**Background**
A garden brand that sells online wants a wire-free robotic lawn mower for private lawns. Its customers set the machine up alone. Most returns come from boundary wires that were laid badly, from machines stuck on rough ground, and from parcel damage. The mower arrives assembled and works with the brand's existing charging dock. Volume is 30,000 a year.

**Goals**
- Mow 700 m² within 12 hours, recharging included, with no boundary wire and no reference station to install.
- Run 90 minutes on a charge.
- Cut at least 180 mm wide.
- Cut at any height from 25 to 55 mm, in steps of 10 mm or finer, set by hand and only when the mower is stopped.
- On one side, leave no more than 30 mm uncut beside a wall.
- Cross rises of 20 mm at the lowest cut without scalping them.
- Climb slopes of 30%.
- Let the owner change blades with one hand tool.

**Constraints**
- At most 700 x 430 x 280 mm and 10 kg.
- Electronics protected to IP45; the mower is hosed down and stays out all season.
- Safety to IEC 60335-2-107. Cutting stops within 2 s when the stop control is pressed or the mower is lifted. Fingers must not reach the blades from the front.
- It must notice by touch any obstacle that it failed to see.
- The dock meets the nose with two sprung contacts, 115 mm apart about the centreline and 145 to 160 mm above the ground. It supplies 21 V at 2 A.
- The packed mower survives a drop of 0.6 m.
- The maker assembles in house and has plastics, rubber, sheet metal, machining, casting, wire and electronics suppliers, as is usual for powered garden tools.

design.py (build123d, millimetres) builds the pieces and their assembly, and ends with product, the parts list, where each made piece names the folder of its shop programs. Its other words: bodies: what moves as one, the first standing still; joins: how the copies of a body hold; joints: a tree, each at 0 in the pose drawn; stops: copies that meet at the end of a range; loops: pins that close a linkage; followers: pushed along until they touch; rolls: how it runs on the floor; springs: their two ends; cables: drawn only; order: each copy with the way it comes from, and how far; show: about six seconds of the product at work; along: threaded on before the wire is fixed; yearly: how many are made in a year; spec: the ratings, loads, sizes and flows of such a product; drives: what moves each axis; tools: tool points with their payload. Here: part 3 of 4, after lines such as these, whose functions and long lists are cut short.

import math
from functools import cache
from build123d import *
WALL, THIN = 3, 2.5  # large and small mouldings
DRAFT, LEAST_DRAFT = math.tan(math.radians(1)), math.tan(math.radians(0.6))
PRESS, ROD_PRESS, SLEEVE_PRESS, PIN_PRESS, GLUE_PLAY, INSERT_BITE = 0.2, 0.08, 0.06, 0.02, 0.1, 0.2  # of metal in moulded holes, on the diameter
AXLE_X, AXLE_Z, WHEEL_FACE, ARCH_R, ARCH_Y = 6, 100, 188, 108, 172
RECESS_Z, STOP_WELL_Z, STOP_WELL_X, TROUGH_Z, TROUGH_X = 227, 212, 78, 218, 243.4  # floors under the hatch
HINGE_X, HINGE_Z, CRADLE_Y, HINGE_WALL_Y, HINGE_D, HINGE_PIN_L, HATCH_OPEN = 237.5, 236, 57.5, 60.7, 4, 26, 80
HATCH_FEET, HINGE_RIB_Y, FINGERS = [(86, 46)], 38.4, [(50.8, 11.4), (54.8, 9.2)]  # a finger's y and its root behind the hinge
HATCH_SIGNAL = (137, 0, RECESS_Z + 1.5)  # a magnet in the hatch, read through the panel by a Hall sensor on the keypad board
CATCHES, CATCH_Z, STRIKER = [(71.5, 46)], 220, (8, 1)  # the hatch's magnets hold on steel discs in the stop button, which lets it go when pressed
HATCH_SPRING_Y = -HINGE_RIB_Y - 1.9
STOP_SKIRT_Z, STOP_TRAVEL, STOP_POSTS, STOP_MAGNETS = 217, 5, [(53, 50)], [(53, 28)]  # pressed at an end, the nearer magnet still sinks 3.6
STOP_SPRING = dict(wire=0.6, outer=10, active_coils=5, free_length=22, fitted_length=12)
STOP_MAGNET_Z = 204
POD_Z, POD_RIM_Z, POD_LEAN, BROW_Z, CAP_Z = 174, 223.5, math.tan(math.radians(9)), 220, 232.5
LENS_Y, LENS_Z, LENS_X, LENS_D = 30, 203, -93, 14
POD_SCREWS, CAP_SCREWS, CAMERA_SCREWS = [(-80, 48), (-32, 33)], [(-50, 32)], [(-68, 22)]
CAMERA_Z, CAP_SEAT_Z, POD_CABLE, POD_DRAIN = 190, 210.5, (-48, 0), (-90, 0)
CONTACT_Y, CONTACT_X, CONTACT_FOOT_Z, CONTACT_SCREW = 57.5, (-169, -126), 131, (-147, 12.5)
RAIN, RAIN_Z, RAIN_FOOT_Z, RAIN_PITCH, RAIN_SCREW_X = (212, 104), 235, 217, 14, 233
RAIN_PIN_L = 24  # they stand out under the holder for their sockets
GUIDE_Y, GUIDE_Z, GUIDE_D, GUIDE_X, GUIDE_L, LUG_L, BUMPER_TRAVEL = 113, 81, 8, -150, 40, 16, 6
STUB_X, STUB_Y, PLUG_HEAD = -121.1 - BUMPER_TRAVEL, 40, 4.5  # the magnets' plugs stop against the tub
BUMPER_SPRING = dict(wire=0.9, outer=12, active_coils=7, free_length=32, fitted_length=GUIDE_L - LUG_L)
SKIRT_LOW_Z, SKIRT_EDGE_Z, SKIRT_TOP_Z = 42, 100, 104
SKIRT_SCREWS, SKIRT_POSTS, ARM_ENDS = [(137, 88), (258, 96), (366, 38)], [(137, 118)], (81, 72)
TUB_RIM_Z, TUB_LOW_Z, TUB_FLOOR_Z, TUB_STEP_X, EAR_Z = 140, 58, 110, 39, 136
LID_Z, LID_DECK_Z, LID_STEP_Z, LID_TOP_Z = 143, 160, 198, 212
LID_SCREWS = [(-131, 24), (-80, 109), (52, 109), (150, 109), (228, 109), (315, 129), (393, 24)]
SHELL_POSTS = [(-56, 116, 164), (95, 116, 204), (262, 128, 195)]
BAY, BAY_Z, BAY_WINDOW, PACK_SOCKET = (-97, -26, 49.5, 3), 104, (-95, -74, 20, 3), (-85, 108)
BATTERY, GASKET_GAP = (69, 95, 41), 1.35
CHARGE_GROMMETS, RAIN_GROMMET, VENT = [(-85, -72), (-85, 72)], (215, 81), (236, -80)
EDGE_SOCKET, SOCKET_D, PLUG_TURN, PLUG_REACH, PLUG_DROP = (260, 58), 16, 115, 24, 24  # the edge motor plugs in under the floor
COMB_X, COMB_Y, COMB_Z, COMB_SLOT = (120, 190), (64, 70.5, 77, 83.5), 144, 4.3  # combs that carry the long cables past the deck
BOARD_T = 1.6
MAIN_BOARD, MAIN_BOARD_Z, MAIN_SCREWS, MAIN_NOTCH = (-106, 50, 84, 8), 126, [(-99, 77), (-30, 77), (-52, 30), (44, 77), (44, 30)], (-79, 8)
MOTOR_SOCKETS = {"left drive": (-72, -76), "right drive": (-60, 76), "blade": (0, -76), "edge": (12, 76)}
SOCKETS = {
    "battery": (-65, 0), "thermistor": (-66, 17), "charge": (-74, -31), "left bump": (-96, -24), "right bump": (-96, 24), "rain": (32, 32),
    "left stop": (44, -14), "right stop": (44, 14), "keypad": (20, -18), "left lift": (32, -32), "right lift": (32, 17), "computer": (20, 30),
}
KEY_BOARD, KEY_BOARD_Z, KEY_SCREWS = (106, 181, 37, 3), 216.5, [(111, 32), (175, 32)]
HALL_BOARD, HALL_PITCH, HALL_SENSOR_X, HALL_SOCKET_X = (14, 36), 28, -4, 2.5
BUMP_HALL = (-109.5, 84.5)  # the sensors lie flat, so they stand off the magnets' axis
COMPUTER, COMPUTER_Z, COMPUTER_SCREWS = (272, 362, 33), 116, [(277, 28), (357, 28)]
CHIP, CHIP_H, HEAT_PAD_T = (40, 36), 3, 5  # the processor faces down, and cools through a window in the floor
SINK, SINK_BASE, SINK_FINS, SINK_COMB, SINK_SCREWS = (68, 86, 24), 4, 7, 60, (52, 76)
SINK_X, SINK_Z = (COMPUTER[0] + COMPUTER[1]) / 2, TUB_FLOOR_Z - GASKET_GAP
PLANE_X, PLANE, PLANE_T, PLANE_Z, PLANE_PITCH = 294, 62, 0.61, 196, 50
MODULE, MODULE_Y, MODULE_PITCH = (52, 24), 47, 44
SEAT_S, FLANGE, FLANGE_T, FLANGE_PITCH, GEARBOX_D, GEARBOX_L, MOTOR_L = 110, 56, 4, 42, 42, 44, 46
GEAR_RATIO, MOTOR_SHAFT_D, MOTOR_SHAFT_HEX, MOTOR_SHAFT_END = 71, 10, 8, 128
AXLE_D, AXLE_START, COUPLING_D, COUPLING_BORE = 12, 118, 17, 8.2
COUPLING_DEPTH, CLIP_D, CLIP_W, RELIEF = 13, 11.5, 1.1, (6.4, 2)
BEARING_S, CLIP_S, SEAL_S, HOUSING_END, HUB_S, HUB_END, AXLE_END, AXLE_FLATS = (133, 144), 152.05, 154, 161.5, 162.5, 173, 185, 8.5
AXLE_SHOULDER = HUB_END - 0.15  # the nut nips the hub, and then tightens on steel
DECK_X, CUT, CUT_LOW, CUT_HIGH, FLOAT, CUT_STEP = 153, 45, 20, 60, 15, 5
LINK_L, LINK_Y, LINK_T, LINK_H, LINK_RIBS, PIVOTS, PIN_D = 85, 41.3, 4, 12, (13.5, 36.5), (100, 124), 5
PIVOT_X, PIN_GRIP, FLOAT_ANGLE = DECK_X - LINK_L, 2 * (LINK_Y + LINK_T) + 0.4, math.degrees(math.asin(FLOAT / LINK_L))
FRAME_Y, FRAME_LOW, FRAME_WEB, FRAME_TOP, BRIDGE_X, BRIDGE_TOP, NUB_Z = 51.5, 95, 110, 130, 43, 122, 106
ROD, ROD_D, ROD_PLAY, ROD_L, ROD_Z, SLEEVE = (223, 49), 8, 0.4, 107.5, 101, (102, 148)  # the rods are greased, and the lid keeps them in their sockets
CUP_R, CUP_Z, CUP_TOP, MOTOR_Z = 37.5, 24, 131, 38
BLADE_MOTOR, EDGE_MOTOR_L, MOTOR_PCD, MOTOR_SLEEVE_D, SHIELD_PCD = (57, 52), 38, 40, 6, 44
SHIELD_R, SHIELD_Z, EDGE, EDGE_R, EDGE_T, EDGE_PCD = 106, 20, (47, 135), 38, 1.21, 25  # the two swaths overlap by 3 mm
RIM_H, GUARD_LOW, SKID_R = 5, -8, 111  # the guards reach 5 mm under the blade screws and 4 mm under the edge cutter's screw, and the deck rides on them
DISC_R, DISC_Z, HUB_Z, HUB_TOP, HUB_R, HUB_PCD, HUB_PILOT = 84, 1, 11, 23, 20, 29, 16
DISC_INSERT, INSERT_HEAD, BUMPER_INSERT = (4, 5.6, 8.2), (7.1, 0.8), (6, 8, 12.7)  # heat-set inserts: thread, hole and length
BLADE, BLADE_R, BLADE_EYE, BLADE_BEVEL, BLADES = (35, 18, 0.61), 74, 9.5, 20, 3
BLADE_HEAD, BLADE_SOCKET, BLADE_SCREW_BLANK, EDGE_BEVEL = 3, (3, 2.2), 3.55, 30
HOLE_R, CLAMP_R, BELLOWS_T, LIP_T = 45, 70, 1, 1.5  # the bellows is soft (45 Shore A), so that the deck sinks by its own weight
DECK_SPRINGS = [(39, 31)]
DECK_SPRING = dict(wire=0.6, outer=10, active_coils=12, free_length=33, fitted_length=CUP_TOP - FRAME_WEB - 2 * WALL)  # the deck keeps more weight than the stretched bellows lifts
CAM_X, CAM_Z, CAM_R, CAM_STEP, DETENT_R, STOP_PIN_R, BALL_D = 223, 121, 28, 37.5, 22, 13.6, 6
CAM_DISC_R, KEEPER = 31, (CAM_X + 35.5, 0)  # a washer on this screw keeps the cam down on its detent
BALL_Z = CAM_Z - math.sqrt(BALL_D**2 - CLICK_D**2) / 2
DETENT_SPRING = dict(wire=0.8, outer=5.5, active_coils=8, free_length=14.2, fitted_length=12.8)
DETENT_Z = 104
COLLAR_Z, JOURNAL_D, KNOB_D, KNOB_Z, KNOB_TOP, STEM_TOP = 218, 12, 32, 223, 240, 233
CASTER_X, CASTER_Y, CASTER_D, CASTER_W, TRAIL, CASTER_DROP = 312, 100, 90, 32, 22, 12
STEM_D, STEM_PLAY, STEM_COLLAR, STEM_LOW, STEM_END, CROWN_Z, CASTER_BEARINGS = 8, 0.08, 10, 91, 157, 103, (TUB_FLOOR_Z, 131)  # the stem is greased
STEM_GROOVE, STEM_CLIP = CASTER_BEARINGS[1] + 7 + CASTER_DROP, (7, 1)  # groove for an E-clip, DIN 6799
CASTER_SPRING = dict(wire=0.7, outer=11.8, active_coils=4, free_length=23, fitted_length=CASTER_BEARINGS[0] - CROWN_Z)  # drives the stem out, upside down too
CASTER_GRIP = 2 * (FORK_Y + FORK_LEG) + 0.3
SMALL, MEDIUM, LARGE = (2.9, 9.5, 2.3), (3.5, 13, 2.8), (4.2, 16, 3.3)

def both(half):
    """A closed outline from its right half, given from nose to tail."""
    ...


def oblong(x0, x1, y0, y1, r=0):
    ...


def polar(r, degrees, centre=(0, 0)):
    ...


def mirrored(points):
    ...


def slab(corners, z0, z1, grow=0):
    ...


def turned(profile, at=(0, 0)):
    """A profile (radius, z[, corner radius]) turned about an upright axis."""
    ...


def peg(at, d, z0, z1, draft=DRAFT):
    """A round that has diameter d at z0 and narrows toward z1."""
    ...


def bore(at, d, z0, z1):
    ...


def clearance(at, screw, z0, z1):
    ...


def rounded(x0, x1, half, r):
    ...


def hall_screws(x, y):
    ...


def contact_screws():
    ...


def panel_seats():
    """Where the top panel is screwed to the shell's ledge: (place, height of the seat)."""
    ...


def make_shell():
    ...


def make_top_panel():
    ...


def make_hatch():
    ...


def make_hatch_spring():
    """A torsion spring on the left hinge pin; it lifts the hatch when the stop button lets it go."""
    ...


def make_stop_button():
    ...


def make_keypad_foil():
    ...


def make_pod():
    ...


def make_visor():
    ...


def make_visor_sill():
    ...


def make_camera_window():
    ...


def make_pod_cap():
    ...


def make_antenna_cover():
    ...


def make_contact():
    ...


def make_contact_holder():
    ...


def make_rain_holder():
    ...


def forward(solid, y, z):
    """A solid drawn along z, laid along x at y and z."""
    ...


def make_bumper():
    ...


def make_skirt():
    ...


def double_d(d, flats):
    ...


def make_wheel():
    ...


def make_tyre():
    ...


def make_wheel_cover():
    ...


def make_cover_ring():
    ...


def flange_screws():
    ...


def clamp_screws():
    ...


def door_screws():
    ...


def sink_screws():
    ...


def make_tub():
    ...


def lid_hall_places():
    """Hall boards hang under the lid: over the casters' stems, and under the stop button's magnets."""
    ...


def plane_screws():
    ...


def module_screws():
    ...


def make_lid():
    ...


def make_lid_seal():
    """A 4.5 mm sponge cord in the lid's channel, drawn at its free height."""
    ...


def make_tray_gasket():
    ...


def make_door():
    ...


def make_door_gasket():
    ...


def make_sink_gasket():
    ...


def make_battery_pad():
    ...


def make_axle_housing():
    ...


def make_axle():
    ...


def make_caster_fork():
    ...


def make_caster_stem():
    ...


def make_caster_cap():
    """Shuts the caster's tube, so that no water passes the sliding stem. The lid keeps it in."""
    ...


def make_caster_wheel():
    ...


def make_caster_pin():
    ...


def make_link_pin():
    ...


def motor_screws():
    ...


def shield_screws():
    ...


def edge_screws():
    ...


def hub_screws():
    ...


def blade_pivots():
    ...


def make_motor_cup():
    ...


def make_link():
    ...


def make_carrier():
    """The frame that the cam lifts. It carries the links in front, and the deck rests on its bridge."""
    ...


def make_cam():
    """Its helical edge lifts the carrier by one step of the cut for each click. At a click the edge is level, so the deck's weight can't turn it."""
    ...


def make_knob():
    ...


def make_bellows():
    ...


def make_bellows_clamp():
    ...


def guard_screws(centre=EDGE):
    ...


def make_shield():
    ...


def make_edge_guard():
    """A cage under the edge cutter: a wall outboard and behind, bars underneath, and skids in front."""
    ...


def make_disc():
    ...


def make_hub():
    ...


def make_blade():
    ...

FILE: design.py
def blade_screw_outline(shank):
    """A shoulder screw: the blade swings on its 6 mm shoulder."""
    return [(0, -BLADE_HEAD), (4.2, -BLADE_HEAD), (5, 0.8 - BLADE_HEAD), (5, 0), (3, 0), (3, DISC_Z), (shank / 2, DISC_Z), (shank / 2, DISC_Z + 7.5), (1.6, DISC_Z + 8), (0, DISC_Z + 8)]


@cache
def make_blade_screw():
    with BuildPart() as screw:
        add(turned(blade_screw_outline(4)))
        add(turned(oblong(BLADE_SCREW_BLANK / 2, 2.5, DISC_Z, DISC_Z + 0.8)), mode=Mode.SUBTRACT)  # the rolled thread stops short of the shoulder
        with BuildSketch(Plane.XY.offset(-BLADE_HEAD)):
            RegularPolygon(BLADE_SOCKET[0] / 2, 6, major_radius=False)
        extrude(amount=BLADE_SOCKET[1], mode=Mode.SUBTRACT)
    return screw.part


def edge_cutter_outline():
    """Three points, whose leading edges cut."""
    return [(*polar(r, 120 * k + a), round_) for k in range(3) for r, a, round_ in ((15, -28, 3), (EDGE_R + 0.5, -8, 1), (EDGE_R + 0.5, 8, 1), (15, 28, 3))]


def cutting_edge(overrun=0):
    """The ground length of one point's leading edge, from beyond its tip, less the wheel's overrun."""
    tip, root = (Vector(corner[:2]) for corner in edge_cutter_outline()[2:4])
    way = (root - tip).normalized()
    return tip - way * 3, tip + way * (18 - overrun)


def edge_cutter_blank():
    with BuildPart() as blank:
        add(slab(edge_cutter_outline(), 0, EDGE_T))
        with BuildSketch():
            add(double_d(10.1, 7.1))
        extrude(amount=EDGE_T, mode=Mode.SUBTRACT)
    return blank.part


@cache
def make_edge_cutter():
    reach = EDGE_T / math.tan(math.radians(EDGE_BEVEL))
    with BuildPart() as cutter:
        add(edge_cutter_blank())
        start, end = cutting_edge()
        way = (end - start).normalized()
        edge = Plane(start, x_dir=Vector(-way.Y, way.X), z_dir=way)
        with PolarLocations(0, 3):
            add(edge * slab([(0, 0), (2 * reach, 2 * EDGE_T), (-1, 2 * EDGE_T), (-1, 0)], 0, (end - start).length), mode=Mode.SUBTRACT)
    return cutter.part


# ---------------------------------------------------------------- boards
def board(corners, holes):
    with BuildPart() as bare:
        add(slab(corners, 0, BOARD_T))
        with BuildSketch():
            with Locations(*holes):
                Circle(1.6)
        extrude(amount=BOARD_T, mode=Mode.SUBTRACT)
    return bare.part


@cache
def make_main_board():
    (front, rear, half, r), (end, width) = MAIN_BOARD, MAIN_NOTCH  # the battery's leads rise through the notch
    return board(both([(end, width, 4), (front, width, 2), (front, half, r), (rear, half, r)]), mirrored(MAIN_SCREWS))


@cache
def make_keypad_board():
    return board(rounded(*KEY_BOARD), mirrored(KEY_SCREWS))


@cache
def make_hall_board():
    return board(rounded(-HALL_BOARD[0] / 2, HALL_BOARD[0] / 2, HALL_BOARD[1] / 2, 2), hall_screws(0, 0))


def sink_outline():
    _, width, height = SINK
    pitch = (SINK_COMB - 1.6) / (SINK_FINS - 1)
    fins = [-SINK_COMB / 2 + k * pitch for k in range(SINK_FINS)]
    teeth = [p for y in fins for p in ((y, SINK_BASE), (y, height), (y + 1.6, height), (y + 1.6, SINK_BASE))]
    return [(width / 2, 0), (-width / 2, 0), (-width / 2, SINK_BASE), *teeth, (width / 2, SINK_BASE)]


@cache
def make_heat_sink():
    with BuildPart() as sink:
        with BuildSketch(Plane.YZ):
            Polygon(*sink_outline()[::-1], align=None)
        extrude(amount=SINK[0] / 2, both=True)
        with BuildSketch():
            with GridLocations(*SINK_SCREWS, 2, 2):
                Circle((MEDIUM[0] + 0.3) / 2)
        extrude(amount=SINK_BASE, mode=Mode.SUBTRACT)
    return sink.part


@cache
def make_ground_plane():
    with BuildPart() as plane:
        with BuildSketch():
            RectangleRounded(PLANE, PLANE, 6)
            with GridLocations(PLANE_PITCH, PLANE_PITCH, 2, 2):
                Circle(1.6, mode=Mode.SUBTRACT)
            with Locations((0, 22)):  # for the antenna's cable
                Circle(2.5, mode=Mode.SUBTRACT)
        extrude(amount=PLANE_T)
    return plane.part


def coil(sizes):
    """A coil spring at its fitted length."""
    with BuildPart() as spring:
        with BuildSketch():
            Circle(sizes["outer"] / 2)
            Circle(sizes["outer"] / 2 - sizes["wire"], mode=Mode.SUBTRACT)
        extrude(amount=sizes["fitted_length"])
    return spring.part


def make_bumper_spring():
    return coil(BUMPER_SPRING)


def make_stop_spring():
    return coil(STOP_SPRING)


def make_caster_spring():
    return coil(CASTER_SPRING)


def make_deck_spring():
    return coil(DECK_SPRING)


def make_detent_spring():
    return coil(DETENT_SPRING)


# ---------------------------------------------------------------- bought units
def make_gearbox():
    """Planetary gearbox of the drive gearmotor, with its square flange and pilot."""
    with BuildPart() as gearbox:
        add([bore((0, 0), GEARBOX_D, SEAT_S - GEARBOX_L, SEAT_S), slab(rounded(-FLANGE / 2, FLANGE / 2, FLANGE / 2, 7), SEAT_S, SEAT_S + FLANGE_T), bore((0, 0), 28.7, SEAT_S, SEAT_S + FLANGE_T + 3)])
        add([clearance(at, LARGE, SEAT_S - 1, SEAT_S + 5) for at in flange_screws()] + [bore((0, 0), MOTOR_SHAFT_D + 0.05, SEAT_S - 10, SEAT_S + 9)], mode=Mode.SUBTRACT)
    return gearbox.part


def make_drive_motor():
    """Its brushless motor, with the socket of phases and Hall sensors on the end cap."""
    front = SEAT_S - GEARBOX_L
    with BuildPart() as motor:
        add(turned([(0, front), (20.8, front), (20.8, front - MOTOR_L + 6), (20.2, front - MOTOR_L + 6), (20.2, front - MOTOR_L, 2), (6, front - MOTOR_L), (6, front - MOTOR_L - 2), (0, front - MOTOR_L - 2)]))
        add(slab(oblong(8, 15, -9, 9), front - MOTOR_L - 4, front - MOTOR_L + 1))
    return motor.part


def make_gearbox_shaft():
    shoulder, corner = AXLE_START - 1, MOTOR_SHAFT_D / 2
    with BuildPart() as shaft:
        with BuildSketch(Plane.XY.offset(shoulder)):
            RegularPolygon(MOTOR_SHAFT_HEX / 2 - 0.005, 6, major_radius=False)
        extrude(amount=MOTOR_SHAFT_END - shoulder)
        add(turned([(0, shoulder), (corner, shoulder), (corner, MOTOR_SHAFT_END - 1.4), (corner - 1.4, MOTOR_SHAFT_END), (0, MOTOR_SHAFT_END)]), mode=Mode.INTERSECT)
        add(bore((0, 0), MOTOR_SHAFT_D - 0.02, SEAT_S - 9.9, shoulder))
    return shaft.part


def make_blade_stator():
    d, length = BLADE_MOTOR
    with BuildPart() as motor:
        add(turned([(5.03, MOTOR_Z - 2), (10.95, MOTOR_Z - 2), (10.95, MOTOR_Z), (d / 2, MOTOR_Z, 1), (d / 2, MOTOR_Z + 9), (d / 2 - 0.6, MOTOR_Z + 9), (d / 2 - 0.6, MOTOR_Z + length - 9), (d / 2, MOTOR_Z + length - 9), (d / 2, MOTOR_Z + length, 3), (0, MOTOR_Z + length), (0, MOTOR_Z + length - 2), (5.03, MOTOR_Z + length - 2)]))
        add(bore((0, 0), 28.6, MOTOR_Z + 10, MOTOR_Z + length - 10), mode=Mode.SUBTRACT)
        add([bore(at, 4, MOTOR_Z - 1, MOTOR_Z + 8) for at in motor_screws()], mode=Mode.SUBTRACT)
    return motor.part


def make_blade_rotor():
    low, top = HUB_Z - WALL + 0.5, MOTOR_Z + BLADE_MOTOR[1]
    with BuildPart() as rotor:
        add(turned([(2, low), (3.6, low), (3.99, low + 0.4), (3.99, HUB_TOP), (5, HUB_TOP), (5, MOTOR_Z + 10.1), (14, MOTOR_Z + 10.1), (14, top - 10.1), (5, top - 10.1), (5, top - 2.5), (0, top - 2.5), (0, low + 12), (2, low + 12)]))
        add(slab(oblong(3, 4.8, -0.98, 0.98), low + 2, HUB_TOP - 2))
    return rotor.part


def make_edge_stator():
    low = SHIELD_Z + THIN
    with BuildPart() as motor:
        add(turned([(5.03, low - 2), (6.9, low - 2), (6.9, low), (18, low, 1), (18, low + EDGE_MOTOR_L, 3), (0, low + EDGE_MOTOR_L), (0, low + 35), (5.03, low + 35)]))
        add(bore((0, 0), 17, low + 8, low + 30), mode=Mode.SUBTRACT)
        add([bore((x - EDGE[0], y - EDGE[1]), 4, low - 1, low + 7.5) for x, y in edge_screws()], mode=Mode.SUBTRACT)
    return motor.part


def make_edge_rotor():
    low = SHIELD_Z + THIN
    with BuildPart() as rotor:
        add(turned([(2, EDGE_T), (5, EDGE_T), (5, low + 8.1), (8.2, low + 8.1), (8.2, low + 29.9), (5, low + 29.9), (5, low + 34.5), (0, low + 34.5), (0, 12), (2, 12)]))
        with BuildSketch(Plane.XY.offset(0.2)):
            add(double_d(10, 7))
            Circle(2, mode=Mode.SUBTRACT)
        extrude(amount=EDGE_T)
    return rotor.part


def make_battery():
    """Two rows of five 18650 cells in their sleeve, under the protection board and its socket."""
    length, width, height = BATTERY
    with BuildPart() as pack:
        with BuildSketch(Plane.YZ):
            with Locations((0, 19)):
                with GridLocations(19, 18.6, 5, 2):
                    Circle(9.7)
                Rectangle(width - 6, 30)
            with Locations((0, height - 3)):
                RectangleRounded(width - 8, 6, 1)
        extrude(amount=length / 2, both=True)
        add(Pos(PACK_SOCKET[0] - (BAY[0] + BAY[1]) / 2, 0) * slab(rounded(-4, 4, 9, 1), height - 1, PACK_SOCKET[1] - TUB_LOW_Z - 2.1))
    return pack.part


def make_camera():
    """The stereo camera's aluminium carrier, with its foot and the socket for its lead."""
    back = LENS_X + 17
    with BuildPart() as camera:
        add(Plane.YZ * slab(oblong(-41, 41, LENS_Z - 10, LENS_Z + 10, 4), LENS_X + 4, back))
        add([forward(bore((0, 0), LENS_D, LENS_X - 1, LENS_X + 5) - bore((0, 0), 10, LENS_X - 2, LENS_X + 2), side * LENS_Y, LENS_Z) for side in (-1, 1)])
        add(slab(rounded(back - 3, CAMERA_SCREWS[0][0] + 4, CAMERA_SCREWS[0][1] + 5, 2), CAMERA_Z, CAMERA_Z + 3.1))
        add(slab(rounded(back - 1, back + 4, 5, 0), LENS_Z - 2.5, LENS_Z + 2.5))
        add([clearance(at, SMALL, CAMERA_Z - 1, CAMERA_Z + 4) for at in mirrored(CAMERA_SCREWS)], mode=Mode.SUBTRACT)
    return camera.part


def make_lens():
    with BuildPart() as lens:
        with BuildSketch(Plane.XZ):
            with BuildLine():
                RadiusArc((0, 3.4), (5, 1.6), 8)
                Polyline((5, 1.6), (5, 0), (0, 0), (0, 3.4))
            make_face()
        revolve(axis=Axis.Z)
    return lens.part


def make_computer():
    """The vision computer: carrier board, processor and sockets."""
    x0, x1, half = COMPUTER
    with BuildPart() as computer:
        add(board(rounded(*COMPUTER, 3), mirrored(COMPUTER_SCREWS)))
        add(slab(rounded(SINK_X - CHIP[0] / 2, SINK_X + CHIP[0] / 2, CHIP[1] / 2, 1), -CHIP_H, 1))
        add([slab(oblong(x0 + 1, x0 + 7, y - 7, y + 7), 1, 8) for y in (-11, 11)] + [slab(oblong(x - 7, x + 7, side * 29 - 3, side * 29 + 3), 1, 7) for x in (305, 329) for side in (-1, 1)])
    return computer.part


def make_heat_pad():
    """Drawn at its free thickness."""
    with BuildPart() as pad:
        with BuildSketch():
            Rectangle(*CHIP)
        extrude(amount=HEAT_PAD_T)
    return pad.part


def hexagon(flats, z0, z1):
    return slab([polar(flats / math.sqrt(3), a) for a in range(0, 360, 60)], z0, z1)


def make_motor_socket():
    """A panel socket from its flange's face, with a groove for a 16 x 1.5 O-ring."""
    with BuildPart() as body:
        add([hexagon(SOCKET_D + 6, -3, 0), bore((0, 0), SOCKET_D, -11, 10)])
        add([turned(oblong(SOCKET_D / 2, SOCKET_D / 2 + 2, -1.15, 0)), bore((0, 0), SOCKET_D - 4, -12, -4)], mode=Mode.SUBTRACT)
    return body.part


def make_socket_nut():
    with BuildPart() as nut:
        add(hexagon(SOCKET_D + 5, 0, 3.5))
        Hole(SOCKET_D / 2)
    return nut.part


def make_motor_plug():
    """An angled plug with its coupling ring, from the face of the socket's flange."""
    r, end = SOCKET_D / 2, -PLUG_DROP - 7
    with BuildPart() as plug:
        add(turned([(0, end), (r - 0.5, end, 4), (r - 0.5, -17), (r + 1.5, -17), (r + 1.5, -4), (r, -4), (r, -11), (0, -11)]))
        add(forward(peg((0, 0), 12, 0, PLUG_REACH, 4 * DRAFT), 0, -PLUG_DROP))
    return plug.part


def make_module():
    """A radio module on its carrier: shield can and socket."""
    length, width = MODULE
    with BuildPart() as module:
        add(board(rounded(-length / 2, length / 2, width / 2, 2), [(side * MODULE_PITCH / 2, 0) for side in (-1, 1)]))
        add([slab(oblong(-7, 15, -9, 9, 1), -3, 0), slab(oblong(-16, -10, -7, 7), -5, 0)])
    return module.part


def make_antenna():
    with BuildPart() as antenna:
        add([slab(rounded(-18, 18, 18, 3), 0, 5), slab(rounded(-12.5, 12.5, 12.5, 2), 5, 9)])
    return antenna.part


def grommet_body():
    """For a 12 mm hole in a 3 mm wall: head, neck and barb."""
    return turned([(0, -1.5), (8, -1.5, 0.7), (8, 0), (6, 0), (6, WALL), (6.8, WALL), (5.4, WALL + 2.5), (0, WALL + 2.5)])


def make_grommet(cable_d, cables=1):
    with BuildPart() as grommet:
        add(grommet_body())
        with GridLocations(4, 4, 1, cables):
            Hole(cable_d / 2)
    return grommet.part


def make_magnet_plug():
    """A magnet 10 x 3 under the face of a nylon plug, whose three barbs bite in a 9 mm hole."""
    barbs = [corner for z in (-1, -3.5, -6) for corner in ((4.1, z), (4.55, z), (4.55, z - 0.5), (4.1, z - 2))]
    with BuildPart() as plug:
        add(turned([(0, PLUG_HEAD), (6.5, PLUG_HEAD, 0.8), (6.5, 0), (4.1, 0), *barbs, (0, barbs[-1][1])]))
    return plug.part


def make_hinge_pin():
    with BuildPart() as pin:
        add(disc(HINGE_D, HINGE_PIN_L))
        with BuildSketch():
            for turn in (-14, 14):  # a ridge stands up on both sides of each groove
                with PolarLocations(HINGE_D / 2 - 0.12, 3, turn):
                    Circle(0.2)
        extrude(amount=HINGE_PIN_L / 2 - 0.7)
        with BuildSketch():
            with PolarLocations(HINGE_D / 2, 3):
                Rectangle(0.6, 0.6, rotation=45)
        extrude(amount=HINGE_PIN_L / 2 - 0.7, mode=Mode.SUBTRACT)
    return pin.part


def make_vent():
    with BuildPart() as vent:
        add([grommet_body(), turned([(0, -4), (6.5, -4, 1.5), (6.5, -1), (0, -1)])])
        add(bore((0, 0), 6, -1, 7), mode=Mode.SUBTRACT)
    return vent.part


# ---------------------------------------------------------------- standard parts
@cache
def tapping_screw(d, length):
    """Pan-head screw for plastics, with its cross recess."""
    r, h = 0.95 * d, 0.83 * d
    with BuildPart() as screw:
        add(turned([(0, -length), (0.1 * d, -length), (d / 2, 0.8 * d - length), (d / 2, 0), (r, 0), (r, 0.58 * h), (0.68 * r, h), (0, h)]))
        with BuildSketch(Plane.XY.offset(h)):
            Rectangle(d, 0.22 * d)
            Rectangle(0.22 * d, d)
        extrude(amount=-0.5 * h, mode=Mode.SUBTRACT)
    return screw.part


def socket(solid, flats, top, depth):
    with BuildPart() as screw:
        add(solid)
        with BuildSketch(Plane.XY.offset(top)):
            RegularPolygon(flats / 2, 6, major_radius=False)
        extrude(amount=-depth, mode=Mode.SUBTRACT)
    return screw.part


def button_screw(length):
    """ISO 7380 M4."""
    return socket(turned([(0, -length), (1.55, -length), (2, 0.5 - length), (2, 0), (3.8, 0), (3.8, 0.35), (3.3, 1.2, 2), (1.6, 2.2), (0, 2.2)]), 2.5, 2.2, 1.3)


@cache
def make_key_screw():
    """M4 x 10 with a low head, which takes the blade screws' 3 mm key."""
    return socket(turned([(0, -10), (1.55, -10), (2, -9.5), (2, 0), (3.5, 0), (3.5, 2.5), (3.2, 2.8), (0, 2.8)]), 3, 2.8, 1.6)


def make_guide_screw():
    """ISO 7379 shoulder screw 8 x 40, M6."""
    return socket(turned([(0, -GUIDE_L - 11), (2.4, -GUIDE_L - 11), (3, -GUIDE_L - 10.4), (3, -GUIDE_L), (GUIDE_D / 2, -GUIDE_L), (GUIDE_D / 2, 0), (6.5, 0), (6.5, 5), (6, 5.5), (0, 5.5)]), 4, 5.5, 3.3)


def ring(inner, outer, height):
    with BuildPart() as part:
        add(turned(oblong(inner / 2, outer / 2, 0, height)))
    return part.part


def make_axle_nut():
    """ISO 7040 M8."""
    with BuildPart() as nut:
        with BuildSketch():
            RegularPolygon(6.5, 6, major_radius=False)
        extrude(amount=6.8)
        add(turned([(0, 6.8), (6.1, 6.8), (5.2, 9.2), (0, 9.2)]))
        Hole(4)
    return nut.part


def bearing(inner, outer, width):
    """The two rings of a sealed ball bearing."""
    between = inner + 0.32 * (outer - inner)
    with BuildPart() as outer_ring:
        add(turned([(between / 2 + 0.03, 0.3), (outer / 2 - 2.2, 0.3), (outer / 2 - 2.2, 0), (outer / 2, 0, 0.3), (outer / 2, width, 0.3), (outer / 2 - 2.2, width), (outer / 2 - 2.2, width - 0.3), (between / 2 + 0.03, width - 0.3)]))
    return ring(inner, between, width), outer_ring.part


def shaft_seal(d, outer, w=7):
    """A rotary shaft seal; its air side lies on z = 0."""
    r, h = d / 2, (outer - d) / 2
    case = [(0.93, 0), (1, 0.1), (1, 0.9), (0.93, 1), (0.76, 1), (0.72, 0.95), (0.72, 0.28)]
    lip = [(0.3, 0.28), (0.25, 0.42), (0.36, 0.6), (0.36, 0.88), (0.3, 0.95), (0.23, 0.95), (0, 0.72), (0.205, 0.28), (0.22, 0)]
    with BuildPart() as seal:
        add(turned([(r + a * h, b * w) for a, b in case] + [(r + a * w, b * w) for a, b in lip]))
    return seal.part


def o_ring(inner, cord):
    with BuildPart() as part:
        Torus((inner + cord) / 2, cord / 2)
    return part.part


def clip(groove, outer, t, mouth):
    """A circlip or E-clip, open toward +x."""
    with BuildPart() as part:
        with BuildSketch():
            Circle(outer / 2)
            Circle(groove / 2, mode=Mode.SUBTRACT)
            with Locations((outer / 2, 0)):
                Rectangle(outer, mouth, mode=Mode.SUBTRACT)
        extrude(amount=t)
    return part.part


def disc(d, height):
    """A magnet or a dowel pin."""
    with BuildPart() as part:
        Cylinder(d / 2, height, align=(Align.CENTER, Align.CENTER, Align.MIN))
        chamfer(part.edges().filter_by(GeomType.CIRCLE), 0.2)
    return part.part

def insert(d, hole, length, head=None):
    with BuildPart() as part:
        add(turned(oblong(d / 2, (hole + INSERT_BITE) / 2, -length, 0)))
        if head:
            add(turned(oblong(d / 2, head[0] / 2, -head[1], 0)))
    return part.part


def make_ball():
    with BuildPart() as ball:
        Sphere(BALL_D / 2)
    return ball.part


# ---------------------------------------------------------------- assembly
SIDES = (-1, 1)  # left, right
DECK = Pos(DECK_X, 0, CUT)
EDGE_AXIS = DECK * Pos(*EDGE)
DETENT = (CAM_X + DETENT_R, 0)
SINK_FACE, MOTOR_SOCKET = Pos(SINK_X, 0, SINK_Z), Pos(*EDGE_SOCKET, TUB_FLOOR_Z)
HATCH_COIL = Plane((HINGE_X, HATCH_SPRING_Y, HINGE_Z), x_dir=(1, 0, 0), z_dir=(0, -1, 0))
PINS = [(x, CUT + z) for x in (PIVOT_X, DECK_X) for z in PIVOTS]


def down(points, z):
    """Places of screws that go in from above."""
    return [Pos(p[0], p[1], z) for p in points]


def up(points, z):
    """Places of screws that go in from below."""
    return [Pos(p[0], p[1], z) * Rot(X=180) for p in points]


def drives(s=0):
    return [Pos(AXLE_X, 0, AXLE_Z) * Rot(X=-90 * side) * Pos(0, 0, s) for side in SIDES]


def casters(z=0):
    return [Pos(CASTER_X, side * CASTER_Y, z) for side in SIDES]


def lengthwise(x, y, z):
    return [Pos(x, side * y, z) * Rot(Y=90) for side in SIDES]


def hall_places():
    bump = [Pos(BUMP_HALL[0], side * STUB_Y, BUMP_HALL[1]) for side in SIDES]
    return bump + lid_hall_places()


def module_places():
    return [Pos(PLANE_X - 4, side * MODULE_Y, PLANE_Z - BOARD_T) for side in SIDES]


if __name__ == "__main__":
    small, medium, large = tapping_screw(*SMALL[:2]), tapping_screw(*MEDIUM[:2]), tapping_screw(*LARGE[:2])
    inner_6001, outer_6001 = bearing(12, 28, 8)
    inner_608, outer_608 = bearing(8, 22, 7)
    gearbox, drive_motor, gearbox_shaft, axle_nut, caster_spring = make_gearbox(), make_drive_motor(), make_gearbox_shaft(), make_axle_nut(), make_caster_spring()
    deck_spring, grommet, module, lens, guide_screw = make_deck_spring(), make_grommet(2.8), make_module(), make_lens(), make_guide_screw()
    magnet, bumper_magnet, hinge_pin, short_screw, long_screw = disc(6, 3), make_magnet_plug(), make_hinge_pin(), button_screw(8), button_screw(10)
    bumper_spring, stop_spring, link_clip, caster_clip, stem_clip, circlip = make_bumper_spring(), make_stop_spring(), clip(4, 9, 0.7, 3.3), clip(5, 11, 0.7, 4.1), clip(7, 14, 0.9, 5.8), clip(11.5, 16, 1, 2)
    door_face, bay_x = TUB_LOW_Z - GASKET_GAP - WALL, (BAY[0] + BAY[1]) / 2
    caster_axles = [place * Pos(TRAIL, 0, CASTER_D / 2) * Rot(X=-90) for place in casters()]
    assembly = Compound(children=[
        Pos() * make_tub(),  # Tub-1
        Pos() * make_lid(),  # Lid-1
        Pos() * make_lid_seal(),  # Lid seal-1
        *[place * medium for place in down(mirrored(LID_SCREWS), LID_Z + WALL)],  # Lid screw
        Pos(*VENT, TUB_FLOOR_Z) * make_vent(),  # Vent-1
        MOTOR_SOCKET * make_motor_socket(),  # Motor socket-1
        MOTOR_SOCKET * Pos(0, 0, -0.575) * o_ring(SOCKET_D, 1.5),  # Socket O-ring-1
        MOTOR_SOCKET * Pos(0, 0, WALL) * make_socket_nut(),  # Socket nut-1
        MOTOR_SOCKET * Rot(Z=PLUG_TURN) * make_motor_plug(),  # Motor plug-1
        *[place * grommet for place in up(CHARGE_GROMMETS, LID_DECK_Z)],  # Grommet
        Pos(*RAIN_GROMMET, LID_DECK_Z) * Rot(X=180) * make_grommet(1.4, 2),  # Rain grommet-1
        Pos(*POD_CABLE, POD_Z) * Rot(X=180) * make_grommet(3.5),  # Pod grommet-1
        Pos(0, 0, RECESS_Z - THIN - 3) * make_tray_gasket(),  # Tray gasket-1
        Pos(bay_x, 0, TUB_LOW_Z + 2.1) * make_battery(),  # Battery-1
        Pos(bay_x + 8, 0, BAY_Z - 4) * make_battery_pad(),  # Battery pad-1
        Pos() * make_door(),  # Battery door-1
        Pos(0, 0, TUB_LOW_Z - GASKET_GAP / 2 - 1) * make_door_gasket(),  # Door gasket-1
        *[place * medium for place in up(door_screws(), door_face)],  # Door screw
        Pos(0, 0, MAIN_BOARD_Z) * make_main_board(),  # Main board-1
        *[place * small for place in down(mirrored(MAIN_SCREWS), MAIN_BOARD_Z + BOARD_T)],  # Main board screw
        Pos(0, 0, KEY_BOARD_Z) * make_keypad_board(),  # Keypad board-1
        *[place * small for place in down(mirrored(KEY_SCREWS), KEY_BOARD_Z + BOARD_T)],  # Keypad screw
        *[place * make_hall_board() for place in hall_places()],  # Hall board
        *[place * Pos(*at, BOARD_T) * small for place in hall_places() for at in hall_screws(0, 0)],  # Hall board screw
        Pos(0, 0, COMPUTER_Z) * make_computer(),  # Vision computer-1
        SINK_FACE * Rot(X=180) * make_heat_sink(),  # Heat sink-1
        SINK_FACE * make_heat_pad(),  # Heat pad-1
        SINK_FACE * Pos(0, 0, GASKET_GAP / 2 - 1) * make_sink_gasket(),  # Sink gasket-1
        *[place * medium for place in up(sink_screws(), SINK_Z - SINK_BASE)],  # Sink screw
        *[place * small for place in down(mirrored(COMPUTER_SCREWS), COMPUTER_Z + BOARD_T)],  # Computer screw
        Pos(PLANE_X, 0, PLANE_Z - PLANE_T) * make_ground_plane(),  # Ground plane-1
        Pos(PLANE_X, 0, PLANE_Z) * make_antenna(),  # GNSS antenna-1
        module_places()[0] * module,  # 4G module-1
        module_places()[1] * module,  # RTK receiver-1
        *[place * small for place in up(plane_screws(), PLANE_Z - PLANE_T) + up(module_screws(), PLANE_Z - BOARD_T)],  # Module screw
        Pos() * make_shell(),  # Shell-1
        *[Pos(x, y, z - WALL) * Rot(X=180) * large for x, y, z in mirrored(SHELL_POSTS)],  # Shell screw
        Pos() * make_top_panel(),  # Top panel-1
        *[Pos(*at, z - WALL) * Rot(X=180) * small for at, z in panel_seats()],  # Panel screw
        Pos((KEY_BOARD[0] + KEY_BOARD[1]) / 2, 0, RECESS_Z) * make_keypad_foil(),  # Keypad foil-1
        Pos() * make_hatch(),  # Hatch-1
        *[Pos(HINGE_X, side * (HINGE_RIB_Y - 1.2), HINGE_Z) * Rot(X=-90 * side) * hinge_pin for side in SIDES],  # Hinge pin
        Location(HATCH_COIL) * make_hatch_spring(),  # Hatch spring-1
        *[place * magnet for place in down(mirrored(CATCHES), CATCH_Z) + down([HATCH_SIGNAL], HATCH_SIGNAL[2])],  # Hatch magnet
        *[place * disc(*STRIKER) for place in down(mirrored(CATCHES), CATCH_Z - STRIKER[1])],  # Striker
        Pos() * make_stop_button(),  # Stop button-1
        *[place * stop_spring for place in down(mirrored(STOP_POSTS), STOP_WELL_Z)],  # Stop spring
        *[place * ring(3.2, 9, 0.8) for place in up(mirrored(STOP_POSTS), STOP_WELL_Z - THIN)],  # Stop washer
        *[place * small for place in up(mirrored(STOP_POSTS), STOP_WELL_Z - THIN - 0.8)],  # Stop screw
        *[place * magnet for place in down(mirrored(STOP_MAGNETS), STOP_MAGNET_Z)],  # Stop magnet
        Pos() * make_pod(),  # Pod-1
        *[place * medium for place in down(mirrored(POD_SCREWS), POD_Z + THIN)],  # Pod screw
        Pos() * make_visor(),  # Visor-1
        Pos() * make_visor_sill(),  # Visor sill-1
        Pos() * make_camera_window(),  # Camera window-1
        Pos() * make_camera(),  # Stereo camera-1
        *[Pos(LENS_X + 2, side * LENS_Y, LENS_Z) * Rot(Y=-90) * lens for side in SIDES],  # Lens
        *[place * small for place in down(mirrored(CAMERA_SCREWS), CAMERA_Z + 3.1)],  # Camera screw
        Pos() * make_pod_cap(),  # Pod cap-1
        *[place * medium for place in down(mirrored(CAP_SCREWS), CAP_SEAT_Z + THIN)],  # Cap screw
        Pos() * make_antenna_cover(),  # Antenna cover-1
        *[Pos(0, side * CONTACT_Y) * make_contact() for side in SIDES],  # Charging contact
        *[Pos(0, side * CONTACT_Y) * make_contact_holder() for side in SIDES],  # Contact holder
        Pos(*RAIN) * make_rain_holder(),  # Rain sensor holder-1
        *[Pos(RAIN[0] + side * RAIN_PITCH / 2, RAIN[1], RAIN_Z - RAIN_PIN_L + 0.5) * disc(3, RAIN_PIN_L) for side in SIDES],  # Rain pin
        *[place * small for place in up(contact_screws(), CONTACT_FOOT_Z) + up([(RAIN_SCREW_X, RAIN[1])], RAIN_FOOT_Z)],  # Holder screw
        Pos() * make_bumper(),  # Bumper-1
        *[place * insert(*BUMPER_INSERT) for place in lengthwise(GUIDE_X, GUIDE_Y, GUIDE_Z)],  # Bumper insert
        *[place * bumper_spring for place in lengthwise(GUIDE_X, GUIDE_Y, GUIDE_Z)],  # Bumper spring
        *[place * guide_screw for place in lengthwise(GUIDE_X + GUIDE_L, GUIDE_Y, GUIDE_Z)],  # Guide screw
        *[place * bumper_magnet for place in lengthwise(STUB_X - PLUG_HEAD, STUB_Y, GUIDE_Z)],  # Bumper magnet
        Pos() * make_skirt(),  # Rear skirt-1
        *[place * large for place in up(mirrored(SKIRT_SCREWS + SKIRT_POSTS), SKIRT_TOP_Z - WALL)],  # Skirt screw
        *[place * gearbox for place in drives()],  # Gearbox
        *[place * drive_motor for place in drives()],  # Drive motor
        *[place * gearbox_shaft for place in drives()],  # Gearbox shaft
        *[place * o_ring(GEARBOX_D - 1, 2.5) for place in drives(SEAT_S - 1.6)],  # Gearbox O-ring
        *[place * make_axle() for place in drives()],  # Axle
        *[place * make_axle_housing() for place in drives()],  # Axle housing
        *[place * o_ring(36, 2) for place in drives(SEAT_S + FLANGE_T + 0.78)],  # Housing O-ring
        *[place * inner_6001 for s in BEARING_S for place in drives(s)],  # Axle bearing inner
        *[place * outer_6001 for s in BEARING_S for place in drives(s)],  # Axle bearing outer
        *[place * circlip for place in drives(CLIP_S)],  # Axle circlip
        *[place * Rot(X=180) * shaft_seal(12, 30) for place in drives(SEAL_S + 7)],  # Axle seal
        *[place * Pos(*at) * tapping_screw(4.2, 19) for place in drives(SEAT_S + 2 * FLANGE_T) for at in flange_screws()],  # Housing screw
        *[place * make_wheel() for place in drives()],  # Wheel
        *[place * make_tyre() for place in drives()],  # Tyre
        *[place * ring(8.4, 24, 2) for place in drives(HUB_END)],  # Axle washer
        *[place * axle_nut for place in drives(HUB_END + 2)],  # Axle nut
        *[place * make_wheel_cover() for place in drives()],  # Wheel cover
        *[place * make_cover_ring() for place in drives()],  # Cover ring
        *[place * inner_608 for z in CASTER_BEARINGS for place in casters(z)],  # Caster bearing inner
        *[place * outer_608 for z in CASTER_BEARINGS for place in casters(z)],  # Caster bearing outer
        *[place * ring(8.2, 11, CASTER_BEARINGS[1] - CASTER_BEARINGS[0] - 7) for place in casters(CASTER_BEARINGS[0] + 7)],  # Bearing spacer
        *[place * make_caster_stem() for place in casters()],  # Caster stem
        *[place * caster_spring for place in casters(CROWN_Z)],  # Caster spring
        *[place * stem_clip for place in casters(STEM_GROOVE)],  # Stem clip
        *[place * magnet for place in casters(STEM_END)],  # Lift magnet
        *[place * make_caster_cap() for place in casters()],  # Caster cap
        *[place * make_caster_fork() for place in casters()],  # Caster fork
        *[place * make_caster_wheel() for place in caster_axles],  # Caster wheel
        *[place * Pos(0, 0, -CASTER_GRIP / 2) * make_caster_pin() for place in caster_axles],  # Caster pin
        *[place * Pos(0, 0, CASTER_GRIP / 2) * caster_clip for place in caster_axles],  # Caster clip
        Pos(CAM_X, 0) * make_cam(),  # Height cam-1
        Pos(CAM_X, 0, COLLAR_Z - 1.4) * o_ring(JOURNAL_D - 0.5, 2),  # Cam O-ring-1
        Pos(CAM_X, 0) * make_knob(),  # Height knob-1
        Pos(CAM_X, 0, STEM_TOP + THIN) * medium,  # Knob screw-1
        Pos(*DETENT, DETENT_Z) * make_detent_spring(),  # Detent spring-1
        Pos(*DETENT, BALL_Z) * make_ball(),  # Detent ball-1
        Pos(*KEEPER, CAM_Z + WALL + 0.2) * ring(4.3, 12, 1),  # Cam washer-1
        Pos(*KEEPER, CAM_Z + WALL + 1.2) * medium,  # Cam screw-1
        *[place * disc(ROD_D, ROD_L) for place in down(mirrored([ROD]), ROD_Z)],  # Guide rod
        DECK * make_carrier(),  # Deck carrier-1
        *[Pos(PIVOT_X, 0, CUT + z) * make_link() for z in PIVOTS],  # Link
        *[Pos(x, -PIN_GRIP / 2, z) * Rot(X=-90) * make_link_pin() for x, z in PINS],  # Link pin
        *[Pos(x, PIN_GRIP / 2, z) * Rot(X=-90) * Rot(Z=90 if z > CUT + PIVOTS[0] else -90) * link_clip for x, z in PINS],  # Link clip
        *[DECK * place * deck_spring for place in down(mirrored(DECK_SPRINGS), FRAME_WEB + WALL)],  # Deck spring
        DECK * make_motor_cup(),  # Motor cup-1
        DECK * Pos(0, 0, CUP_Z + THIN) * shaft_seal(10, 22),  # Spindle seal-1
        DECK * make_blade_stator(),  # Blade motor-1
        DECK * make_blade_rotor(),  # Blade motor rotor-1
        *[DECK * place * long_screw for place in up(motor_screws(), MOTOR_Z - WALL)],  # Motor screw
        *[DECK * place * ring(4.3, MOTOR_SLEEVE_D, WALL) for place in down(motor_screws(), MOTOR_Z - WALL)],  # Motor sleeve
        DECK * make_bellows(),  # Bellows-1
        Pos() * make_bellows_clamp(),  # Bellows clamp-1
        *[place * medium for place in up(clamp_screws(), TUB_FLOOR_Z - LIP_T - WALL)],  # Clamp screw
        DECK * make_shield(),  # Shield-1
        *[DECK * place * medium for place in up(shield_screws(), SHIELD_Z)],  # Shield screw
        DECK * make_hub(),  # Disc hub-1
        DECK * make_disc(),  # Cutting disc-1
        *[DECK * place * short_screw for place in up(hub_screws(), HUB_Z - WALL)],  # Disc screw
        *[DECK * place * insert(*DISC_INSERT, INSERT_HEAD) for place in up(blade_pivots(), DISC_Z)],  # Disc insert
        *[DECK * Pos(*at) * Rot(Z=360 * k / BLADES) * make_blade() for k, at in enumerate(blade_pivots())],  # Blade
        *[DECK * place * make_blade_screw() for place in down(blade_pivots(), 0)],  # Blade screw
        EDGE_AXIS * make_edge_stator(),  # Edge motor-1
        EDGE_AXIS * make_edge_rotor(),  # Edge motor rotor-1
        *[DECK * place * short_screw for place in up(edge_screws(), SHIELD_Z)],  # Edge motor screw
        EDGE_AXIS * Pos(0, 0, EDGE_T) * Rot(X=180) * make_edge_cutter(),  # Edge cutter-1
        EDGE_AXIS * make_edge_guard(),  # Edge guard-1
        *[DECK * place * insert(*DISC_INSERT) for place in up(guard_screws(), RIM_H)],  # Guard insert
        *[DECK * place * make_key_screw() for place in up(guard_screws(), RIM_H - WALL)],  # Guard screw
        *[place * Rot(X=180) * ring(4.3, 12, 1) for place in (DECK * Pos(0, 0, HUB_Z - WALL), EDGE_AXIS)],  # Spindle washer
        *[place * Pos(0, 0, -1) * Rot(X=180) * make_key_screw() for place in (DECK * Pos(0, 0, HUB_Z - WALL), EDGE_AXIS)],  # Spindle screw
    ])


# ---------------------------------------------------------------- the product
def made(name, material, finish, **more):
    return {name: {"folder": name.lower().replace(" ", "_"), "material": material, "finish": finish, **more}}


def bought(what, *names, **more):
    return {name: {"bought": what, **more} for name in names}


def copies(name, *numbers):
    """Copies by their numbers; a range counts as all of its numbers."""
    return [f"{name}-{n}" for item in numbers for n in (item if isinstance(item, range) else [item])]


def first(name, count):
    return copies(name, range(1, count + 1))


def tapped(points, z0, z1, d=4, pitch=0.7, male=False):
    return [{"male": male, "d": d, "pitch": pitch, "from": [*p, z0], "to": [*p, z1]} for p in points]


def put(what, way=None, travel=40, **more):
    return {"put": [what] if isinstance(what, str) else what, **({"from": list(way), "travel": travel} if way else {}), **more}


def hinge(name, on, moves, at, axis, **more):
    return {"name": name, "type": "hinge", "on": on, "moves": moves, "at": list(at), "axis": list(axis), **more}


def slide(name, on, moves, at, axis, travel, **more):
    return {"name": name, "type": "slide", "on": on, "moves": moves, "at": list(at), "axis": list(axis), "range": list(travel), **more}


def cable(d, finish, start, points, end):
    """A cable that leaves along start and arrives along end. Its points (x, y, z) lie on the chassis unless a body's name follows."""
    places = [Vector(p[:3]) for p in points]
    legs = [b - a for a, b in zip(places, places[1:])]
    ways = [Vector(start), *(a / a.length**2 + b / b.length**2 for a, b in zip(legs, legs[1:])), Vector(end)]
    return {"d": d, "finish": finish, "through": [[p[3] if p[3:] else "chassis", list(p[:3]), [round(v, 2) for v in way.normalized()]] for p, way in zip(points, ways)]}


def lead(d, finish, socket, points, end, shift=0):
    """A cable from a plug on the main board."""
    x, y = {**MOTOR_SOCKETS, **SOCKETS}[socket]
    return cable(d, finish, ABOVE, [(x, y + shift, MAIN_BOARD_Z + BOARD_T + 6), *points], end)


def handed(side, *points):
    """Points of a way on the right, for one side."""
    return [(x, side * y, z) for x, y, z in points]


def combed(slot, side, rise=0):
    """A cable's way through one slot of the combs."""
    return [(x, side * COMB_Y[slot], COMB_Z + rise) for x in COMB_X]


ABOVE, BELOW, AHEAD, BEHIND, LEFT, RIGHT = (0, 0, 1), (0, 0, -1), (-1, 0, 0), (1, 0, 0), (0, -1, 0), (0, 1, 0)
HANDS = ((1, "left", -1), (2, "right", 1))
SHEATH, RED_WIRE, GREY_WIRE = "black rubber", "red rubber", "grey rubber"
GREY, BLACK, DARK, SILVER = "#8f8d92 plastic", "#1c1c1d plastic", "#333335 plastic", "#b4b4b6 plastic"
FLOAT_RANGE = [0, round(FLOAT_ANGLE, 2)]
GEARMOTOR = f"brushless planetary gear motor 42 mm, 18 V 25 W, {GEAR_RATIO}:1, 45 rpm, 2.5 N m, Hall sensors, square flange, shaft with a hexagon 8"
BLADE_UNIT, EDGE_UNIT = "brushless motor 57 mm, 18 V 60 W, 2500 rpm, sealed bearings, Hall sensors, keyed 8 mm shaft", "sealed brushless motor 36 mm, 18 V 25 W, 4000 rpm, Hall sensors"
AXLE_BEARING, CASTER_BEARING = "sealed ball bearing 6001-2RS, 12 x 28 x 8", "sealed stainless ball bearing S608-2RS, 8 x 22 x 7"
CAMERA_UNIT = "sealed stereo camera module, 60 mm baseline, 5 V 1.5 W"
MOTOR_PINS = "M16, 3 pins of 8 A and 5 for signals, IP67"


def drive_steps(n, hand, side):
    out, inward = (0, side, 0), (0, -side, 0)
    rings = lambda k: [f"Axle bearing inner-{k}", f"Axle bearing outer-{k}"]
    return [
        {"group": f"{hand} gearmotor", "steps": [put([f"Gearbox-{n}", f"Drive motor-{n}", f"Gearbox shaft-{n}"]), put(f"Gearbox O-ring-{n}", inward, 100)]},
        put([f"@{hand} gearmotor"], out, 110),
        {"group": f"{hand} housing", "steps": [
            put(f"Axle housing-{n}"), put(rings(n), inward, 35), put(rings(n + 2), out, 25), put(f"Axle-{n}", inward, 75),
            put(f"Axle circlip-{n}", out, 40), put(f"Axle seal-{n}", out, 40), put(f"Housing O-ring-{n}", inward, 10),
        ]},
        put([f"@{hand} housing"], out, 30),
        put(copies("Housing screw", range(4 * n - 3, 4 * n + 1)), out, 60),
    ]


def caster_steps(n, hand, side):
    return [
        put([f"Caster bearing inner-{n}", f"Caster bearing outer-{n}"], BELOW, 20),
        put(f"Bearing spacer-{n}", ABOVE, 30),
        put([f"Caster bearing inner-{n + 2}", f"Caster bearing outer-{n + 2}"], ABOVE, 20),
        {"group": f"{hand} caster", "steps": [put(f"Caster stem-{n}"), put(f"Caster fork-{n}", BELOW, 20), put(f"Caster spring-{n}", ABOVE, 60)]},
        put([f"@{hand} caster"], BELOW, 70),
        put(f"Stem clip-{n}", AHEAD, 15),
        put(f"Lift magnet-{n}", ABOVE, 10),
        put(f"Caster cap-{n}", ABOVE, 25),
    ]


def wheel_steps(n, hand, side):
    out = (0, side, 0)
    return [
        {"group": f"{hand} wheel", "steps": [put(f"Wheel-{n}"), put(f"Tyre-{n}", out, 50)]},
        put([f"@{hand} wheel"], out, 60),
        *(put(f"{name}-{n}", out, 30) for name in ("Axle washer", "Axle nut", "Wheel cover", "Cover ring")),
        put(f"Caster wheel-{n}", BELOW, 70), put(f"Caster pin-{n}", LEFT, 55), put(f"Caster clip-{n}", AHEAD, 12),
    ]


product = {
    "name": "Wire-free robotic lawn mower",
    "yearly": 30000,
    "pieces": {
        **made("Shell", "ASA", GREY), **made("Top panel", "ASA", DARK), **made("Hatch", "ASA", DARK), **made("Stop button", "ASA", "#c8403f plastic"),
        **made("Keypad foil", "PC", "clear"), **made("Pod", "ASA", DARK), **made("Pod cap", "ASA", SILVER), **made("Antenna cover", "ASA", "#66666a plastic"),
        **made("Visor", "PC", "#0c0c0d plastic"), **made("Visor sill", "ASA", "#66666a plastic"), **made("Camera window", "PC", "clear"),
        **made("Charging contact", "brass C260", "nickel"), **made("Contact holder", "PA6-GF30", BLACK), **made("Rain sensor holder", "ASA", BLACK),
        **made("Bumper", "PP", BLACK), **made("Rear skirt", "PP", BLACK),
        **made("Wheel", "PP-GF30", BLACK), **made("Tyre", "TPE", "black rubber"), **made("Wheel cover", "ASA", BLACK), **made("Cover ring", "ASA", "#c8481e plastic"),
        **made("Tub", "PP-GF30", DARK), **made("Lid", "PP-GF30", DARK), **made("Tray gasket", "foam", "black foam"),
        **made("Battery door", "PP-GF30", DARK), **made("Door gasket", "foam", "black foam"), **made("Battery pad", "foam", "black foam"), **made("Sink gasket", "foam", "black foam"),
        **made("Axle housing", "PA6-GF30", BLACK),
        **made("Axle", "stainless steel 303", "stainless steel", threads=[{"male": True, "d": 8, "pitch": 1.25, "from": [0, 0, AXLE_SHOULDER + RELIEF[1]], "to": [0, 0, AXLE_END]}]),
        **made("Caster fork", "PA6-GF30", BLACK), **made("Caster stem", "stainless steel 304", "stainless steel"), **made("Caster wheel", "PP", BLACK), **made("Caster cap", "rubber EPDM", "black rubber"), **made("Caster pin", "stainless steel 304", "stainless steel"),
        **made("Height cam", "acetal (POM)", "white plastic"), **made("Height knob", "ASA", "#c8481e plastic"), **made("Deck carrier", "PA6-GF30", BLACK), **made("Link", "PA6-GF30", BLACK), **made("Link pin", "stainless steel 304", "stainless steel"),
        **made("Motor cup", "PP-GF30", BLACK), **made("Bellows", "rubber EPDM", "black rubber"), **made("Bellows clamp", "PP-GF30", BLACK), **made("Shield", "PP-GF30", BLACK), **made("Edge guard", "PA6-GF30", BLACK),
        **made("Disc hub", "aluminium 6061-T6", "aluminium"), **made("Cutting disc", "PA6-GF30", BLACK), **made("Blade", "stainless steel 420", "stainless steel"),
        **made("Blade screw", "stainless steel 304", "stainless steel"), **made("Edge cutter", "stainless steel 420", "stainless steel"),
        **made("Main board", "FR4", "green"), **made("Keypad board", "FR4", "green"), **made("Hall board", "FR4", "green"),
        **made("Heat sink", "aluminium 6063-T6", "black anodised aluminium"), **made("Ground plane", "galvanised steel DX51D", "zinc steel"),
        **made("Bumper spring", "stainless steel 304", "stainless steel"), **made("Stop spring", "stainless steel 304", "stainless steel"),
        **made("Caster spring", "stainless steel 304", "stainless steel"), **made("Hatch spring", "stainless steel 304", "stainless steel"),
        **made("Deck spring", "spring steel", "steel"), **made("Detent spring", "spring steel", "steel"),
        **bought(GEARMOTOR, "Gearbox", material="steel and zinc", finish="steel", grams=370),
        **bought(GEARMOTOR, "Drive motor", material="zinc steel", finish="zinc steel", grams=300),
        **bought(GEARMOTOR, "Gearbox shaft", material="steel C45", finish="steel", grams=15),
        **bought(BLADE_UNIT, "Blade motor", material="aluminium, iron and copper", finish="aluminium", grams=430, threads=tapped(motor_screws(), MOTOR_Z, MOTOR_Z + 8)),
        **bought(BLADE_UNIT, "Blade motor rotor", material="stainless steel", finish="steel", grams=170, threads=tapped([(0, 0)], HUB_Z - WALL + 0.5, HUB_Z + 9.5)),
        **bought(EDGE_UNIT, "Edge motor", material="aluminium, iron and copper", finish="black paint", grams=130, threads=tapped([(x - EDGE[0], y - EDGE[1]) for x, y in edge_screws()], SHIELD_Z + THIN, SHIELD_Z + 10)),
        **bought(EDGE_UNIT, "Edge motor rotor", material="stainless steel", finish="steel", grams=55, threads=tapped([(0, 0)], 0.2, 12)),
        **bought("lithium-ion battery pack 18 V 5 Ah, 5S2P 18650, in a cell holder, with protection board, thermistor, fuse and keyed sockets", "Battery", material="lithium-ion cells", finish="#1d6fd0 plastic", grams=530),
        **bought(CAMERA_UNIT, "Stereo camera", material="aluminium", finish="black paint", grams=60),
        **bought(CAMERA_UNIT, "Lens", material="glass", finish="#1f7f96 paint", grams=1),
        **bought("vision computer module, 10 TOPS, with Wi-Fi and Bluetooth, 5 V 6 W", "Vision computer", material="FR4", finish="green", grams=60),
        **bought("4G modem module with antenna, 5 V 2 W", "4G module", material="FR4", finish="green", grams=14),
        **bought("RTK GNSS receiver module, 5 V 0.6 W", "RTK receiver", material="FR4", finish="green", grams=12),
        **bought("dual-band GNSS patch antenna 36 x 36", "GNSS antenna", material="ceramic", finish="#d8c9a8 paint", grams=35),
        **bought(f"sealed panel socket {MOTOR_PINS}, with its lead", "Motor socket", material="PA6 and brass", finish=BLACK, grams=9, threads=tapped([(0, 0)], 1, 10, SOCKET_D, 0.75, True) + tapped([(0, 0)], -3, -11, SOCKET_D, 0.75, True)),
        **bought("lock nut M16 x 0.75 for a panel socket", "Socket nut", material="brass", finish="nickel", grams=5, threads=tapped([(0, 0)], 0, 3.5, SOCKET_D, 0.75)),
        **bought(f"sealed angled plug {MOTOR_PINS}", "Motor plug", material="PA6 and brass", finish=BLACK, grams=12, threads=tapped([(0, 0)], -4, -11, SOCKET_D, 0.75)),
        **bought("thermal gap pad 40 x 36 x 5, soft silicone, 5 W/mK", "Heat pad", material="silicone", finish="grey rubber", grams=20),
        **bought("sealing grommet for a 12 mm hole and a 2.8 mm cable, 3 mm panel, EPDM", "Grommet", material="rubber", finish="black rubber", grams=1),
        **bought("slit sealing grommet for a 12 mm hole and a 3.5 mm cable, 3 mm panel, EPDM", "Pod grommet", material="rubber", finish="black rubber", grams=1),
        **bought("sealing grommet for a 12 mm hole and two 1.4 mm wires, 3 mm panel, EPDM", "Rain grommet", material="rubber", finish="black rubber", grams=1),
        **bought("membrane vent plug with a barb, for a 12 mm hole, 3 mm panel, EPDM", "Vent", material="rubber", finish="black rubber", grams=1.5),
        **bought("closed-cell silicone sponge cord 4.5 mm, ends bonded", "Lid seal", material="foam", finish="white foam", grams=9),
        **bought("rotary shaft seal 12 x 30 x 7, type A, nbr", "Axle seal", material="rubber", finish="black rubber", grams=6),
        **bought("rotary shaft seal 10 x 22 x 7, type A, nbr", "Spindle seal", material="rubber", finish="black rubber", grams=4),
        **bought("shaft circlip DIN 471 12 x 1, groove 11.5 x 1.1", "Axle circlip", material="spring steel", finish="blackened steel", grams=0.7, flexible=True),
        **bought("shoulder screw 8 x 40, M6, ISO 7379, stainless", "Guide screw", material="stainless steel", finish="stainless steel", grams=23, threads=[{"male": True, "d": 6, "pitch": 1, "from": [0, 0, -GUIDE_L - 2.6], "to": [0, 0, -GUIDE_L - 11]}]),
        **bought("large washer ISO7093 M3, 9 x 0.8, stainless", "Stop washer", material="stainless steel", finish="stainless steel", grams=0.4),
        **bought("large washer ISO7093 M4, 12 x 1, stainless", "Spindle washer", "Cam washer", material="stainless steel", finish="stainless steel", grams=0.8),
        **bought("large washer ISO7093 M8, 24 x 2, stainless", "Axle washer", material="stainless steel", finish="stainless steel", grams=6),
        **bought("spacer sleeve for 608 bearings, 8.2 x 11 x 14", "Bearing spacer", material="aluminium", finish="aluminium", grams=1.6),
        **bought(f"ground shaft 8 h6, cut to {ROD_L}, stainless, greased", "Guide rod", material="stainless steel", finish="stainless steel", grams=42),
        **bought(f"grooved pin 4 x {HINGE_PIN_L}, half-length grooves, stainless, ISO 8745", "Hinge pin", material="stainless steel", finish="stainless steel", grams=2.6),
        **bought("steel counter disc 8 x 1 for magnets, zinc plated", "Striker", material="zinc steel", finish="zinc steel", grams=0.4),
        **bought("compression limiter 4.3 x 6 x 3, brass", "Motor sleeve", material="brass", finish="brass", grams=0.35),
        **bought("headed heat-set insert M4 x 8.2, head 7.1, knurls 6.3, for a 5.6 mm hole, brass", "Disc insert", material="brass", finish="brass", grams=1.2, threads=tapped([(0, 0)], 0, -DISC_INSERT[2])),
        **bought("heat-set insert M4 x 8.2, knurls 6.3, for a 5.6 mm hole, brass", "Guard insert", material="brass", finish="brass", grams=1, threads=tapped([(0, 0)], 0, -DISC_INSERT[2])),
        **bought("heat-set insert M6 x 12.7, knurls 8.7, for an 8 mm hole, brass", "Bumper insert", material="brass", finish="brass", grams=3, threads=tapped([(0, 0)], 0, -BUMPER_INSERT[2], 6, 1)),
        # Screws, nuts and clips outside the tub are stainless. Machine, guide and blade screws have a locking patch, which also seals
        # the motor screws
        **bought("TAPPING 2.9x9.5", "Main board screw", "Keypad screw", "Hall board screw", "Computer screw", "Module screw", "Panel screw", "Stop screw", "Camera screw", "Holder screw"),
        **bought("TAPPING 3.5x13", "Lid screw", "Door screw", "Pod screw", "Cap screw", "Knob screw", "Clamp screw", "Shield screw", "Sink screw", "Cam screw"),
        **bought("TAPPING 4.2x16", "Shell screw", "Skirt screw"), **bought("TAPPING 4.2x19", "Housing screw"),
        **bought("ISO7380 M4x8", "Disc screw", "Edge motor screw"), **bought("ISO7380 M4x10", "Motor screw"),
        **bought("low-head socket screw M4 x 10, head 7 x 2.8, 3 mm key, stainless", "Guard screw", "Spindle screw", material="stainless steel", finish="stainless steel", grams=1.5, threads=tapped([(0, 0)], -1, -10, male=True)),
        **bought("ISO7040 M8", "Axle nut"), **bought(f"ISO2338 3x{RAIN_PIN_L}", "Rain pin", finish="stainless steel"),
        **bought("DIN6799 4", "Link clip"), **bought("DIN6799 5", "Caster clip"), **bought("DIN6799 7", "Stem clip"),
        **bought("BALL 6", "Detent ball"),
        **bought(AXLE_BEARING, "Axle bearing inner", material="bearing steel", finish="steel", grams=6), **bought(AXLE_BEARING, "Axle bearing outer", material="bearing steel", finish="steel", grams=16),
